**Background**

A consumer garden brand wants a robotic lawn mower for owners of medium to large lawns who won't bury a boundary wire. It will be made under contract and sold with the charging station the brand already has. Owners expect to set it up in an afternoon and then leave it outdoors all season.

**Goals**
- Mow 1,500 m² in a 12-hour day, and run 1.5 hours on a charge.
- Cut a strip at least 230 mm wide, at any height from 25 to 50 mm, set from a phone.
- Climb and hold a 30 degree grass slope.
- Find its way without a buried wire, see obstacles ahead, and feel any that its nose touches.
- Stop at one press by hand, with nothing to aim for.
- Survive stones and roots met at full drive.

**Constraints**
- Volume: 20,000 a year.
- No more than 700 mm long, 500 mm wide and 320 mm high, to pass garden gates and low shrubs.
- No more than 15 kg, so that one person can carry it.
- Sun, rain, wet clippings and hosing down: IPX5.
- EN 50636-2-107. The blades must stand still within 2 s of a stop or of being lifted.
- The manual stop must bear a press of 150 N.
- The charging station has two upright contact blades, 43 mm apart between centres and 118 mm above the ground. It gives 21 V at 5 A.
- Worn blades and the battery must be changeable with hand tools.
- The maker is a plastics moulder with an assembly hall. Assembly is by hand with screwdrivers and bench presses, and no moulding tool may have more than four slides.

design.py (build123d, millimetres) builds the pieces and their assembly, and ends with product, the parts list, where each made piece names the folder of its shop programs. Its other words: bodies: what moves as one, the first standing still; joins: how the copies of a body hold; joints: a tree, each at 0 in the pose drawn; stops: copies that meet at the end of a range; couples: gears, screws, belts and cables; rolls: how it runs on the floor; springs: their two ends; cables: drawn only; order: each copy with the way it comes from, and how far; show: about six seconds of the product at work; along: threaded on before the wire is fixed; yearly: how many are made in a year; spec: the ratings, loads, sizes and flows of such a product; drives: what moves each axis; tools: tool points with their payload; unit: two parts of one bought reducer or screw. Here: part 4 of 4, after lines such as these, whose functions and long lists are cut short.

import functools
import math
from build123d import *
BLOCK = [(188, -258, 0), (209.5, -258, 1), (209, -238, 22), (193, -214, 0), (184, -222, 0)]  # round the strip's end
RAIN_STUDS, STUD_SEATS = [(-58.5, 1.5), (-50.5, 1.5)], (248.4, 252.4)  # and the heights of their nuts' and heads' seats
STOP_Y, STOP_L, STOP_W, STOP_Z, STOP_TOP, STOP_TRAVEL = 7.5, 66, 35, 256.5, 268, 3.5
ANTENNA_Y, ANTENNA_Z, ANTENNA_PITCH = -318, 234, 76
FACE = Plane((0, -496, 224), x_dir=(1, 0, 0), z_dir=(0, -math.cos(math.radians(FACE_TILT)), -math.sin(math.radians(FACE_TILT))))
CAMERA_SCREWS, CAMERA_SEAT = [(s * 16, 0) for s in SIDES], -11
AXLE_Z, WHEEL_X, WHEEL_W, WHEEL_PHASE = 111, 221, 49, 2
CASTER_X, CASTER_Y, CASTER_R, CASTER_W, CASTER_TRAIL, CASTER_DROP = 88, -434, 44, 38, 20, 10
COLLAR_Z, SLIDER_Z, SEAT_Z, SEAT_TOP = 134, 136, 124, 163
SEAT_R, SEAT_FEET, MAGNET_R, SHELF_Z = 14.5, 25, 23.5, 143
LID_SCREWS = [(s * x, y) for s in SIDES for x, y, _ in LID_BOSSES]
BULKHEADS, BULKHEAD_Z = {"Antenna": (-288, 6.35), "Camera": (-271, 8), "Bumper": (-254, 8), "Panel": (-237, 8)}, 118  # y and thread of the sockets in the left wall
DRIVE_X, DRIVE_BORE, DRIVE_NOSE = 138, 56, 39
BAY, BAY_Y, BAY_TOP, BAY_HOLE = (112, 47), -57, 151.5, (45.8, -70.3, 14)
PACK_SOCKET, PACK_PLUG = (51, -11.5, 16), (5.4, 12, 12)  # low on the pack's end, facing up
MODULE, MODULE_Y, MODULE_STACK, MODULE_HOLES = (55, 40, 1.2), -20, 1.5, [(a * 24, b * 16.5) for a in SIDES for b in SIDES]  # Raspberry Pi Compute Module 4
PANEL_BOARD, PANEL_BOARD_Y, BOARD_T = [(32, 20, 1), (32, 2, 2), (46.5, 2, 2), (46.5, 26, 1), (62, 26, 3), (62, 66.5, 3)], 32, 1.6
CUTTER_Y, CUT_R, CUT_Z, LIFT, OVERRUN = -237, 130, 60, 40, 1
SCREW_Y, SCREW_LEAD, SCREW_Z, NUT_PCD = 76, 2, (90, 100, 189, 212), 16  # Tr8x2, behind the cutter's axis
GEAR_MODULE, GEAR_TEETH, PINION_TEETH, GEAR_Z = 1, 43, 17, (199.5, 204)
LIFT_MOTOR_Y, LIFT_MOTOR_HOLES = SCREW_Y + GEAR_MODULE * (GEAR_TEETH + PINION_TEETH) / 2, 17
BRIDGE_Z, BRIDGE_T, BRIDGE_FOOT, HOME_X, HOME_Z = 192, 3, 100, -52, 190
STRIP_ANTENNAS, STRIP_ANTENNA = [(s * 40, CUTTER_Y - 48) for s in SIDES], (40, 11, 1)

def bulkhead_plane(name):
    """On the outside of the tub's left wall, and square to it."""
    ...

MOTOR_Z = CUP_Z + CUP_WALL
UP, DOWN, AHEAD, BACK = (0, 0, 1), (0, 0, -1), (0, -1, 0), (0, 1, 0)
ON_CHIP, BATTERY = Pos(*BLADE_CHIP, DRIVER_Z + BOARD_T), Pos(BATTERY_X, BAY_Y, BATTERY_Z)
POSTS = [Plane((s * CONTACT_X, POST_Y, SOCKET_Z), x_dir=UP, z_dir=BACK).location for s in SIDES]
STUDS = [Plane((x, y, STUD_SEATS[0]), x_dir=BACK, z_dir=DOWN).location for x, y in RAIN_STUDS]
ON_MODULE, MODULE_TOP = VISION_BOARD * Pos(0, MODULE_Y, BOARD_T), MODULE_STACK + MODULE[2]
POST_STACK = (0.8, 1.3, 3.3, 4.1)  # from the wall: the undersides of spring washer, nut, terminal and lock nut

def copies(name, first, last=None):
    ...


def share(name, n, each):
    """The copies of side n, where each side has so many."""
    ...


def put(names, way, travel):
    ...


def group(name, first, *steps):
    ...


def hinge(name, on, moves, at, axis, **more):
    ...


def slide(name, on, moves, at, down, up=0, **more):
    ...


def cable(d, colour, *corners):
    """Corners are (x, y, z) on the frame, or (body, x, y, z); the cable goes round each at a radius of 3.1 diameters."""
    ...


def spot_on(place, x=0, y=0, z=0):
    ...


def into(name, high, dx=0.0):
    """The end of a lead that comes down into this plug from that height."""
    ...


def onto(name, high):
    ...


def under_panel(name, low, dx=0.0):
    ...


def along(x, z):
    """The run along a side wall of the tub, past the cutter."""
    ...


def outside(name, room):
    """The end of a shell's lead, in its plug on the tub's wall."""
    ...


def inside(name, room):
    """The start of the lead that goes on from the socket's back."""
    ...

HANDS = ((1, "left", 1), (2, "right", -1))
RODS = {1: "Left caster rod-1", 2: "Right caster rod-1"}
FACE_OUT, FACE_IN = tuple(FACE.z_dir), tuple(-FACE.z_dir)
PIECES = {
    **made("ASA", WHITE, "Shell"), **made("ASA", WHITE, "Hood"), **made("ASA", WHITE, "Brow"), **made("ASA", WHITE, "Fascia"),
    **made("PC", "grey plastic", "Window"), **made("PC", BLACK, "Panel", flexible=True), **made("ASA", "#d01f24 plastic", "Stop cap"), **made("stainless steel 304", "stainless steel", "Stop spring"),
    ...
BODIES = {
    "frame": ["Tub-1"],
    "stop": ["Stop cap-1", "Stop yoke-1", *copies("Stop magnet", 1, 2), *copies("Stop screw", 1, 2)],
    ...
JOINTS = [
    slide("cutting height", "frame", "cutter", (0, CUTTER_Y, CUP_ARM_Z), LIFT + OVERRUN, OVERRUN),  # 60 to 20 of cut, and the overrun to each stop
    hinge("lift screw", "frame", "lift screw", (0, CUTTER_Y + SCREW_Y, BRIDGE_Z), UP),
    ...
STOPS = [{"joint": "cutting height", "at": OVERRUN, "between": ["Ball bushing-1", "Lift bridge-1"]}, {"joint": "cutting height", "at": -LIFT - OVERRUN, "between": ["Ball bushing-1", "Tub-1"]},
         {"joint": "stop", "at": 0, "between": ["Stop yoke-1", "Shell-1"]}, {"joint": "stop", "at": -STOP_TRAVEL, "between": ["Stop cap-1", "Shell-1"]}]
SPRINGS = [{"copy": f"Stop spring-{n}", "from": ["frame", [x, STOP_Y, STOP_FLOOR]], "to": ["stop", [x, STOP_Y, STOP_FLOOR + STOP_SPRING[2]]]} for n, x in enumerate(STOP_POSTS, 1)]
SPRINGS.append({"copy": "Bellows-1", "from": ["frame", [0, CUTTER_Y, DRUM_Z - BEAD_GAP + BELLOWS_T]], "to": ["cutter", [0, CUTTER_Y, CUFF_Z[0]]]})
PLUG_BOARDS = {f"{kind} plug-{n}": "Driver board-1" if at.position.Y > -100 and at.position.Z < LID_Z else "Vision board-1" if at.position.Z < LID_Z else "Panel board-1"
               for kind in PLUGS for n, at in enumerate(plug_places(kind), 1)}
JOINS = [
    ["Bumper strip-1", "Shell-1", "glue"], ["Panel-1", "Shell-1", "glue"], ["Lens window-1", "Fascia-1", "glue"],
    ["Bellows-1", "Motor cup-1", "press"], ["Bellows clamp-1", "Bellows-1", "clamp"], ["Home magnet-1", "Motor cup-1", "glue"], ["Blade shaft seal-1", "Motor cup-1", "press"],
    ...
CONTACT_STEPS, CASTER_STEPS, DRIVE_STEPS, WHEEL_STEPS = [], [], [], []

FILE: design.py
for n, hand, s in HANDS:
    out, inward, x = (s, 0, 0), (-s, 0, 0), s * CASTER_X
    wheel_outer, wheel_inner = share("Wheel bearing outer ring", n, 2), share("Wheel bearing inner ring", n, 2)
    roller_outer, roller_inner = share("Roller bearing outer ring", n, 2), share("Roller bearing inner ring", n, 2)
    clips = share("Roller clip", n, 2)
    BODIES[f"{hand} wheel"] = [*[f"{name}-{n}" for name in ("Gearmotor shaft", "Wheel hub", "Rim", "Tyre", "Wheel cover", "Wheel washer", "Wheel nut", "Hub cap")], *wheel_inner, *share("Cover screw", n, 3)]
    BODIES[f"{hand} slider"] = [f"Caster slider-{n}", f"Caster magnet-{n}"]
    BODIES[f"{hand} caster"] = [RODS[n], *[f"{name}-{n}" for name in ("Caster collar", "Collar screw", "Roller washer", "Roller spacer")], *roller_inner, *clips]
    BODIES[f"{hand} roller"] = [f"Roller-{n}", f"Roller tyre-{n}", f"Roller cover-{n}", *roller_outer, *share("Roller screw", n, 4)]
    JOINTS += [hinge(f"{hand} wheel", "frame", f"{hand} wheel", (s * DRIVE_X, 0, AXLE_Z), (1, 0, 0)),
               slide(f"{hand} drop", "frame", f"{hand} slider", (x, CASTER_Y, SLIDER_Z), CASTER_DROP, lifted=True),
               hinge(f"{hand} swivel", f"{hand} slider", f"{hand} caster", (x, CASTER_Y, COLLAR_Z + 9), UP),
               hinge(f"{hand} roller", f"{hand} caster", f"{hand} roller", (x, CASTER_Y + CASTER_TRAIL, CASTER_R), (1, 0, 0))]
    STOPS += [{"joint": f"{hand} drop", "at": 0, "between": [f"Caster slider-{n}", f"Caster seat-{n}"]},
              {"joint": f"{hand} drop", "at": -CASTER_DROP, "between": [f"Caster collar-{n}", f"Caster bush-{n}"]}]
    SPRINGS.append({"copy": f"Caster spring-{n}", "from": [f"{hand} slider", [x, CASTER_Y, SLIDER_Z + 2]], "to": ["frame", [x, CASTER_Y, SEAT_TOP - 3]]})
    JOINS += [[f"Window-{n}", "Fascia-1", "glue"], [f"Rain stud-{n}", "Shell-1", "press"], [f"Strip antenna-{n}", "Lift bridge-1", "glue"], [f"Battery pad-{n}", "Battery-1", "glue"],
              [f"Stop magnet-{n}", "Stop yoke-1", "glue"], [f"Contact-{n}", f"Contact stud-{n}", "solder"], [f"Caster wiper seal-{n}", "Tub-1", "press"], [f"Caster magnet-{n}", f"Caster slider-{n}", "glue"],
              [f"Tyre-{n}", f"Rim-{n}", "overmould"], [f"Roller tyre-{n}", f"Roller-{n}", "overmould"],
              [f"Hub cap-{n}", f"Wheel cover-{n}", "snap"], *[[clip, RODS[n], "snap"] for clip in clips], [f"Wheel shaft seal-{n}", f"Drive housing-{n}", "press"],
              *[[ring_, f"Drive housing-{n}", "press"] for ring_ in wheel_outer], *[[ring_, f"Roller-{n}", "press"] for ring_ in roller_outer],
              *[[ring_, f"Gearmotor shaft-{n}", "glue"] for ring_ in wheel_inner]]  # anaerobic retaining compound on a slip fit, so that no press force passes through the gearbox
    CONTACT_STEPS += [group(f"{hand} contact", f"Contact-{n}", put(f"Contact stud-{n}", AHEAD, 30)), put(f"@{hand} contact", AHEAD, 55)]
    CASTER_STEPS += [
        group(f"{hand} roller", f"Roller-{n}", put(f"Roller tyre-{n}", out, 45), put([roller_outer[0], roller_inner[0]], inward, 30), put(f"Roller spacer-{n}", out, 25),
              put([roller_outer[1], roller_inner[1]], out, 20)),
        group(f"{hand} caster", RODS[n], put(clips[1], DOWN, 12), put(f"Roller washer-{n}", inward, 45), put(f"@{hand} roller", inward, 50),
              {"put": [clips[0]], "path": [[0, 0, -11], [-s * 20, 0, 0]]},
              put(f"Roller cover-{n}", inward, 30), put(share("Roller screw", n, 4), inward, 35)),
        put(f"Caster wiper seal-{n}", UP, 70), put(f"Caster bush-{n}", UP, 70), put(f"@{hand} caster", DOWN, 100), put(f"Caster collar-{n}", UP, 45), put(f"Collar screw-{n}", BACK, 12),
        group(f"{hand} slider", f"Caster slider-{n}", put(f"Caster magnet-{n}", UP, 15)), put(f"@{hand} slider", UP, 45), put(f"Caster spring-{n}", UP, 45),
        put(f"Caster seat-{n}", UP, 55), put(share("Seat screw", n, 2), UP, 65), put(f"Hall sensor-{n}", UP, 35), put(share("Sensor screw", n, 2), UP, 35)]
    DRIVE_STEPS += [
        group(f"{hand} drive", f"Drive housing-{n}", put([wheel_outer[0], wheel_inner[0]], inward, 20), put([wheel_outer[1], wheel_inner[1]], out, 20),
              put([f"Gearmotor-{n}", f"Gearmotor shaft-{n}"], inward, 90), put(share("Sealing washer", n, 4), out, 90), put(share("Gearmotor screw", n, 4), out, 90),
              put(f"Wheel shaft seal-{n}", out, 55), put(f"Drive O-ring-{n}", inward, 145)),
        put(f"@{hand} drive", out, 150), put(share("Drive screw", n, 4), out, 95)]
    WHEEL_STEPS += [
        group(f"{hand} wheel", f"Rim-{n}", put(f"Tyre-{n}", inward, 55), put(f"Wheel hub-{n}", inward, 35), put(f"Wheel cover-{n}", out, 25), put(share("Cover screw", n, 3), inward, 45)),
        put(f"@{hand} wheel", out, 60), put(f"Wheel washer-{n}", out, 25), put(f"Wheel nut-{n}", out, 25), put(f"Hub cap-{n}", out, 15)]


def plugs_of(board):
    return [plug for plug, on in PLUG_BOARDS.items() if on == board]


WALL_OUT = bulkhead_plane("Panel").z_dir
SOCKET_RINGS, SOCKET_NUTS = ["Antenna O-ring-1", *copies("Socket O-ring", 1, 3)], ["Antenna nut-1", *copies("Socket nut", 1, 3)]
SOCKET_STEPS = [step for name, ring_ in zip(BULKHEADS, SOCKET_RINGS) for step in (
    group(f"{name} socket", f"{name} socket-1", put(ring_, WALL_OUT, 20)), {"put": [f"@{name} socket"], "path": [list(WALL_OUT * -20), [0, 0, 70]]})]

ORDER = [
    {"put": ["Tub-1"]}, put(["Bay grommet-1", "Bay vent-1"], UP, 25), put(copies("Contact O-ring", 1, 2), AHEAD, 25), put("Charge socket-1", AHEAD, 40), *CONTACT_STEPS,
    *[{"put": copies(name, 1, 2), "path": [[0, 14, 0], [0, 0, 60]]} for name in ("Contact washer", "Contact spring washer", "Contact nut", "Charge terminal", "Terminal nut")],
    *SOCKET_STEPS, put(SOCKET_NUTS, WALL_OUT, 30), *CASTER_STEPS, *DRIVE_STEPS,
    group("cup", "Motor cup-1", put(copies("Ball bushing", 1, 2), UP, 65), put(copies("Bushing circlip", 1, 2), DOWN, 65), put(copies("Bushing circlip", 3, 4), UP, 15),
          put("Home magnet-1", UP, 15), put("Blade shaft seal-1", DOWN, 15), put("Lead nut-1", UP, 35),
          put(copies("Lead nut screw", 1, 2), UP, 35), put(["Blade motor-1", "Blade motor shaft-1"], UP, 130), put(copies("Motor sealing washer", 1, 4), DOWN, 30),
          put(copies("Blade motor screw", 1, 4), DOWN, 40), put("Lead screw-1", UP, 110)),
    put(copies("Guide rod", 1, 2), UP, 90), put("@cup", UP, 140),
    group("bridge", "Lift bridge-1", put(["Lift bearing outer ring-1", "Lift bearing inner ring-1"], UP, 20), put(copies("Retainer washer", 1, 3), UP, 15), put(copies("Retainer screw", 1, 3), UP, 20),
          put(["Lift motor-1", "Lift motor shaft-1"], DOWN, 110),
          put(copies("Lift motor screw", 1, 2), UP, 20), put("Lift pinion-1", UP, 15), put("Hall sensor-3", UP, 15), put(copies("Sensor screw", 5, 6), UP, 20), put(copies("Strip antenna", 1, 2), UP, 15)),
    put("@bridge", UP, 120), put(copies("Bridge screw", 1, 4), UP, 130), put("Lift gear-1", UP, 25), put("Gear nut-1", UP, 15),
    put("Bellows-1", DOWN, 60), put("Bellows ring-1", DOWN, 60), put(copies("Ring screw", 1, 8), DOWN, 60),
    put("Bellows clamp-1", DOWN, 30), put("Guard-1", DOWN, 60), put(copies("Guard screw", 1, 4), DOWN, 60),
    group("vision", "Vision board-1", put(plugs_of("Vision board-1"), UP, 15), put(copies("Module spacer", 1, 4), UP, 15), put("Compute module-1", UP, 15), put("Thermal pad-1", UP, 15),
          put(copies("Sink spacer", 1, 4), UP, 15), put("Heat sink-1", UP, 20), put(copies("Sink screw", 1, 4), DOWN, 15)),
    put("@vision", UP, 110), put(copies("Vision screw", 1, 4), UP, 110),
    group("driver", "Driver board-1", put("Blade driver-1", UP, 10), put(plugs_of("Driver board-1"), UP, 15), put("Driver thermal pad-1", UP, 20), put(copies("Driver sink spacer", 1, 2), UP, 20),
          put("Driver heat sink-1", UP, 20), put(copies("Driver sink screw", 1, 2), DOWN, 15)),
    put("@driver", UP, 60), put(copies("Driver screw", 1, 6), UP, 65),
    put("Seal cord-1", UP, 55), group("lid", "Lid-1", put("Vent-1", UP, 25)), put("@lid", UP, 60), put(copies("Lid screw", 1, len(LID_SCREWS)), UP, 70),
    group("camera", "Fascia-1", put([*copies("Window", 1, 2), "Lens window-1"], FACE_OUT, 10), put("Lens O-ring-1", FACE_IN, 15), put("Camera-1", FACE_IN, 20), put(copies("Camera screw", 1, 2), FACE_IN, 20),
          put("Camera bracket-1", FACE_IN, 20), put(copies("Fascia screw", 1, 2), FACE_IN, 15)),
    group("hood", "Hood-1", put("Brow-1", AHEAD, 25), put(copies("Brow screw", 1, 2), BACK, 15)),
    group("yoke", "Stop yoke-1", put(copies("Stop magnet", 1, 2), UP, 10)), group("panel board", "Panel board-1", put(plugs_of("Panel board-1"), DOWN, 10)),
    group("tray", "Panel tray-1", put("Panel gasket-1", UP, 10), put(["Tray grommet-1", "Tray vent-1"], DOWN, 10)),
    group("shell", "Shell-1", put("Bumper strip-1", AHEAD, 280), put(copies("Rain O-ring", 1, 2), UP, 30), put(["Panel-1", *copies("Rain stud", 1, 2)], UP, 30),
          put(copies("Rain terminal", 1, 2), DOWN, 190), put(copies("Rain nut", 1, 2), DOWN, 190), put("@panel board", DOWN, 190), put(copies("Panel screw", 1, 4), DOWN, 190),
          put("@tray", DOWN, 190), put(copies("Tray screw", 1, 6), DOWN, 190),
          put(copies("Stop spring", 1, 2), UP, 20), put("Stop cap-1", UP, 35), put("@yoke", DOWN, 180), put(copies("Stop screw", 1, 2), DOWN, 190),
          put("Ground plane-1", UP, 40), put("Satellite antenna-1", UP, 40), put(copies("Antenna screw", 1, 2), UP, 45), put("@camera", UP, 90), put(copies("Bracket screw", 1, 2), UP, 80),
          put("@hood", UP, 100), put(copies("Hood screw", 1, 4), DOWN, 215)),
    put("@shell", UP, 170), put(copies("Shell screw", 1, 8), DOWN, 190),
    {"put": [f"{name} plug-1" for name in BULKHEADS], "path": [list(WALL_OUT * 14), [0, 0, -80]]}, *WHEEL_STEPS,
    put("Disc hub-1", DOWN, 40), put("Hub washer-1", DOWN, 25), put("Hub screw-1", DOWN, 30),
    group("disc", "Disc-1", put(copies("Blade insert", 1, 3), DOWN, 15), put(copies("Blade", 1, 3), DOWN, 10), put(copies("Blade screw", 1, 3), DOWN, 15)),

    put("@disc", DOWN, 30), put(copies("Disc washer", 1, 3), DOWN, 30), put(copies("Disc screw", 1, 3), DOWN, 30),
    group("battery", "Battery-1", put("Battery pad-1", DOWN, 10), put("Battery pad-2", UP, 10), put("Battery plug-1", UP, 70)), put("@battery", DOWN, 100),
    group("hatch", "Hatch-1", put("Hatch gasket-1", UP, 15)), put("@hatch", DOWN, 30), put(copies("Hatch screw", 1, 4), DOWN, 40),
]

# Rails: pack 18.5 V (21 V full) through a 15 A fuse and a shunt that the controller reads; 8.4 A with all motors at their rating, 14.7 A with all at their peak.
#   Motor rail: the same through the 16 A stop relay; the controller reads it, and so finds a welded contact. 235 ohms from the switched rail keep the drivers awake to brake.
#   Switched rail: behind the main switch, a transistor that the power key turns on and the controller holds; in the dock, from the dock. Off, the pack feeds only the shunt's amplifier, 0.1 mA.
#   From it 5 V 3 A and 3.3 V 0.3 A; on the vision board 3.8 V 3 A for the modem and 3.3 V 0.2 A for the RTK receiver.
#   Charge 21 V 5 A from the dock, through the contacts, a fuse and two transistors that the controller opens when the pack is cold, hot or full.
# Wheel motors (1.7 A, limited to 3.5 A) and blade motor (4.3 A, limited to 7 A): a three-phase driver each, by eight cores with the Hall lines.
#   A wheel's cable has two cores more for its brake, which the motor rail feeds through a transistor: 4 W open it, and half the voltage, 1 W, holds it open.
# Lift motor (0.22 A; limited to 0.24 A, which is 250 N on a stop) and its encoder: H-bridge, six cores. Lift and home sensors, bumper edge: inputs of the safety controller, three cores each.
# Stop cap: two Hall switches on the panel board, each with its own magnet and core, which allow a run only while the magnet is there. Either one, without software, drops the stop relay,
#   turns the blade's driver off, brakes the wheels, turns off the transistors that hold their brakes open, and drops the brake relay, whose resistors stop the disc in 1.5 s; a latch keeps all this until the controller is told to start again.
# Keys, display, lamps and rain studs: panel board. Camera (USB) and the antennas (coaxial): vision board, which takes 5 V and its serial line from the driver board. There is no fan.
# The shell's four leads stay with it, and end in plugs that are reached from below. A loop in the bay lets the pack come right out to be unplugged.
CABLES = [
    cable(4, "red", *[spot_on(BATTERY * Pos(PACK_SOCKET), z=PACK_PLUG[2] + up) for up in (0, 21)], (47, -42, 123), (50, -42, 87), (52, BAY_HOLE[1], 87), (52, BAY_HOLE[1], 118),
          *[(*BAY_HOLE[:2], z) for z in (140, 194)], *into("battery", 194)),
    *[cable(6, "black", (s * 38, 0, AXLE_Z + 21), (s * 38, 0, 151), (s * 103.5, -26, 151), (s * 103, -26, 197), *into(f"{hand} wheel", 197)) for _, hand, s in HANDS],
    cable(6, "black", *[("cutter", x, CUTTER_Y + y, z) for x, y, z in ((-6, 5, MOTOR_Z + 57), (-6, 5, 172), (54, -45, 172), (64, -8, 172))], (82, -180, 146), (80, -122, 146), (30, -85, 197), *into("blade", 197)),
    cable(4, "grey", *[(0, CUTTER_Y + LIFT_MOTOR_Y, BRIDGE_Z - down) for down in (62, 76)], (-14, -100, 116), (-14, -100, 184), *into("lift", 184)),
    cable(2.6, "red", *[spot_on(POSTS[0], up, 0, POST_STACK[2] + 1.8) for up in (13.6, 44)], (-42, -458, 162), (-52, -360, 161), *along(-111, 160), (-90, -84, 186), *into("charge", 186, 4)),
    cable(2.6, "black", *[spot_on(POSTS[1], up, 0, POST_STACK[2] + 1.8) for up in (13.6, 38)], (-48, -446, 156), (-56, -362, 156), *along(-115.5, 156), (-102, -102, 160), (-92, -76, 186), *into("charge", 186, -4)),
    *[cable(2.6, "grey", *[(s * (CASTER_X - MAGNET_R), CASTER_Y + back, SHELF_Z + 4) for back in (12.5, 60)], *along(s * 116, 148), (s * 96, -62, 180), *into(f"{hand} caster", 180)) for _, hand, s in HANDS],
    cable(2.6, "grey", *[(HOME_X, CUTTER_Y + back, BRIDGE_Z + 4.5) for back in (12.5, 30)], (-49, -180, 199), (-49, -125, 199), (-45, -80, 181), *into("home", 181)),
    cable(4.5, "grey", *into("link", 148)[::-1], (-60, -352, 143), *along(-112, 139), (-114, -20, 150), (-112, 14, 156), (-90, 36, 186), *into("vision", 186)),
    # from the shell to the wall
    cable(4.5, "grey", *under_panel("link", 192)[::-1], (121, 62, 188), (122, -250, 183), (176, -238, 178), *outside("Panel", 15)),
    cable(3.5, "black", *[spot_on(FACE.location, z=CAMERA_SEAT - BOARD_T - back) for back in (0, 22)], (-4, -374, 236), (-4, -374, 190), (110, -345, 188), (128, -298, 186), (173, -272, 180), *outside("Camera", 12)),
    cable(2, "black", (6, ANTENNA_Y - 30, ANTENNA_Z + 6), (6, -368, 240), (6, -368, 198), (112, -340, 194), (130, -305, 192), (169, -288, 182), *outside("Antenna", 8)),
    cable(2.6, "black", (203, BLOCK[0][1] - 0.3, 82), (203, -246, 81), (171, -247, 81), *outside("Bumper", 10)),
    # from the wall to the boards
    cable(4.5, "grey", *inside("Panel", 20), (96, -216, 139), (112, -200, 139), along(112, 139)[1], (114, -20, 150), (112, 14, 156), (92, 36, 186), *into("panel", 186)),
    cable(3.5, "black", *inside("Camera", 18), (92, -310, 138), (56, -345, 148), *into("camera", 144)),
    cable(2, "black", *inside("Antenna", 13), (96, -320, 124), (70, -352, 134), *onto("satellite", 134)),
    cable(2.6, "black", *inside("Bumper", 10), (102, -250, 157), (111, -205, 157), along(111, 157)[1], (84, -76, 181), *into("bumper", 181)),
    # The Wi-Fi lead clips onto the socket that the compute module carries.
    *[cable(1.2, "black", (x, y - 5.5, BRIDGE_Z + 4), (x, y - 13, BRIDGE_Z + 4), (x, y - 13, 162), *end) for (x, y), end in zip(STRIP_ANTENNAS, (
        [(40, -340, 160), (40, -405, 140), *[spot_on(ON_MODULE, MODULE[0] / 2 + out, 0, MODULE_TOP + 1) for out in (12, -2)]], [(-40, -335, 134), *onto("mobile", 132)]))],
    *[cable(1.2, "yellow", *[spot_on(at, back, 0, 1.1) for back in (9.5, 22)], (x, y + 22, 225.6), *under_panel("rain", 225.6, dx)) for at, (x, y), dx in zip(STUDS, RAIN_STUDS, (-2.5, 2.5))],
]

product = {
    "name": "Robotic lawn mower",
    "yearly": 20000,
    "pieces": PIECES, "bodies": BODIES, "joins": JOINS, "joints": JOINTS, "stops": STOPS, "springs": SPRINGS, "cables": CABLES, "order": ORDER,
    "couples": [{"follows": "lift screw", "drive": "cutting height", "ratio": -360 / SCREW_LEAD, "between": ["Lead screw-1", "Lead nut-1"], "unit": True},
                {"follows": "lift pinion", "drive": "lift screw", "ratio": -GEAR_TEETH / PINION_TEETH, "between": ["Lift pinion-1", "Lift gear-1"]}],
    "drives": [*[{"joint": f"{hand} wheel", "by": [f"Gearmotor-{n}", f"Gearmotor shaft-{n}"], "rated": 5.5, "peak": 11, "speed": 216, "brake": True} for n, hand, _ in HANDS],
               {"joint": "disc", "by": ["Blade motor-1", "Blade motor shaft-1"], "rated": 0.25, "peak": 0.42, "speed": 16800, "brake": False},
               {"joint": "cutting height", "by": ["Lift motor-1", "Lift motor shaft-1"], "rated": 100, "peak": 200, "speed": 3, "brake": False}],
    "tools": [{"on": "Disc-1", "at": [0, CUTTER_Y, CUT_Z], "payload_kg": 0}],
    "rolls": {"along": [0, -1, 0], "wheels": [*[[f"{hand} wheel", f"Tyre-{n}"] for n, hand, _ in HANDS], *[[f"{hand} roller", f"Roller tyre-{n}"] for n, hand, _ in HANDS]]},
    "show": [{"move": {"cutting height": -LIFT, "disc": -720}, "seconds": 1.3}, {"move": {"roll": 600, "disc": -3240}, "seconds": 2, "steady": True},
             {"move": {"roll": 420, "left swivel": 180, "right swivel": -180, "disc": -4680}, "seconds": 1.2},
             {"move": {"roll": 620, "left swivel": 0, "right swivel": 0, "cutting height": 0, "disc": -5760}, "seconds": 1.3},
             {"move": {"stop": -STOP_TRAVEL}, "seconds": 0.3}, {"move": {"stop": 0}, "seconds": 0.3}],
    "spec": {"size": [634, 444, 285], "grams": 13500, "volts": 18.5, "watts": 65, "ip": 5, "run_hours": 1.5, "loads": [{"on": "Stop cap-1", "newtons": 150, "way": [0, 0, -1], "at": [0, STOP_Y, STOP_TOP]}]},
}
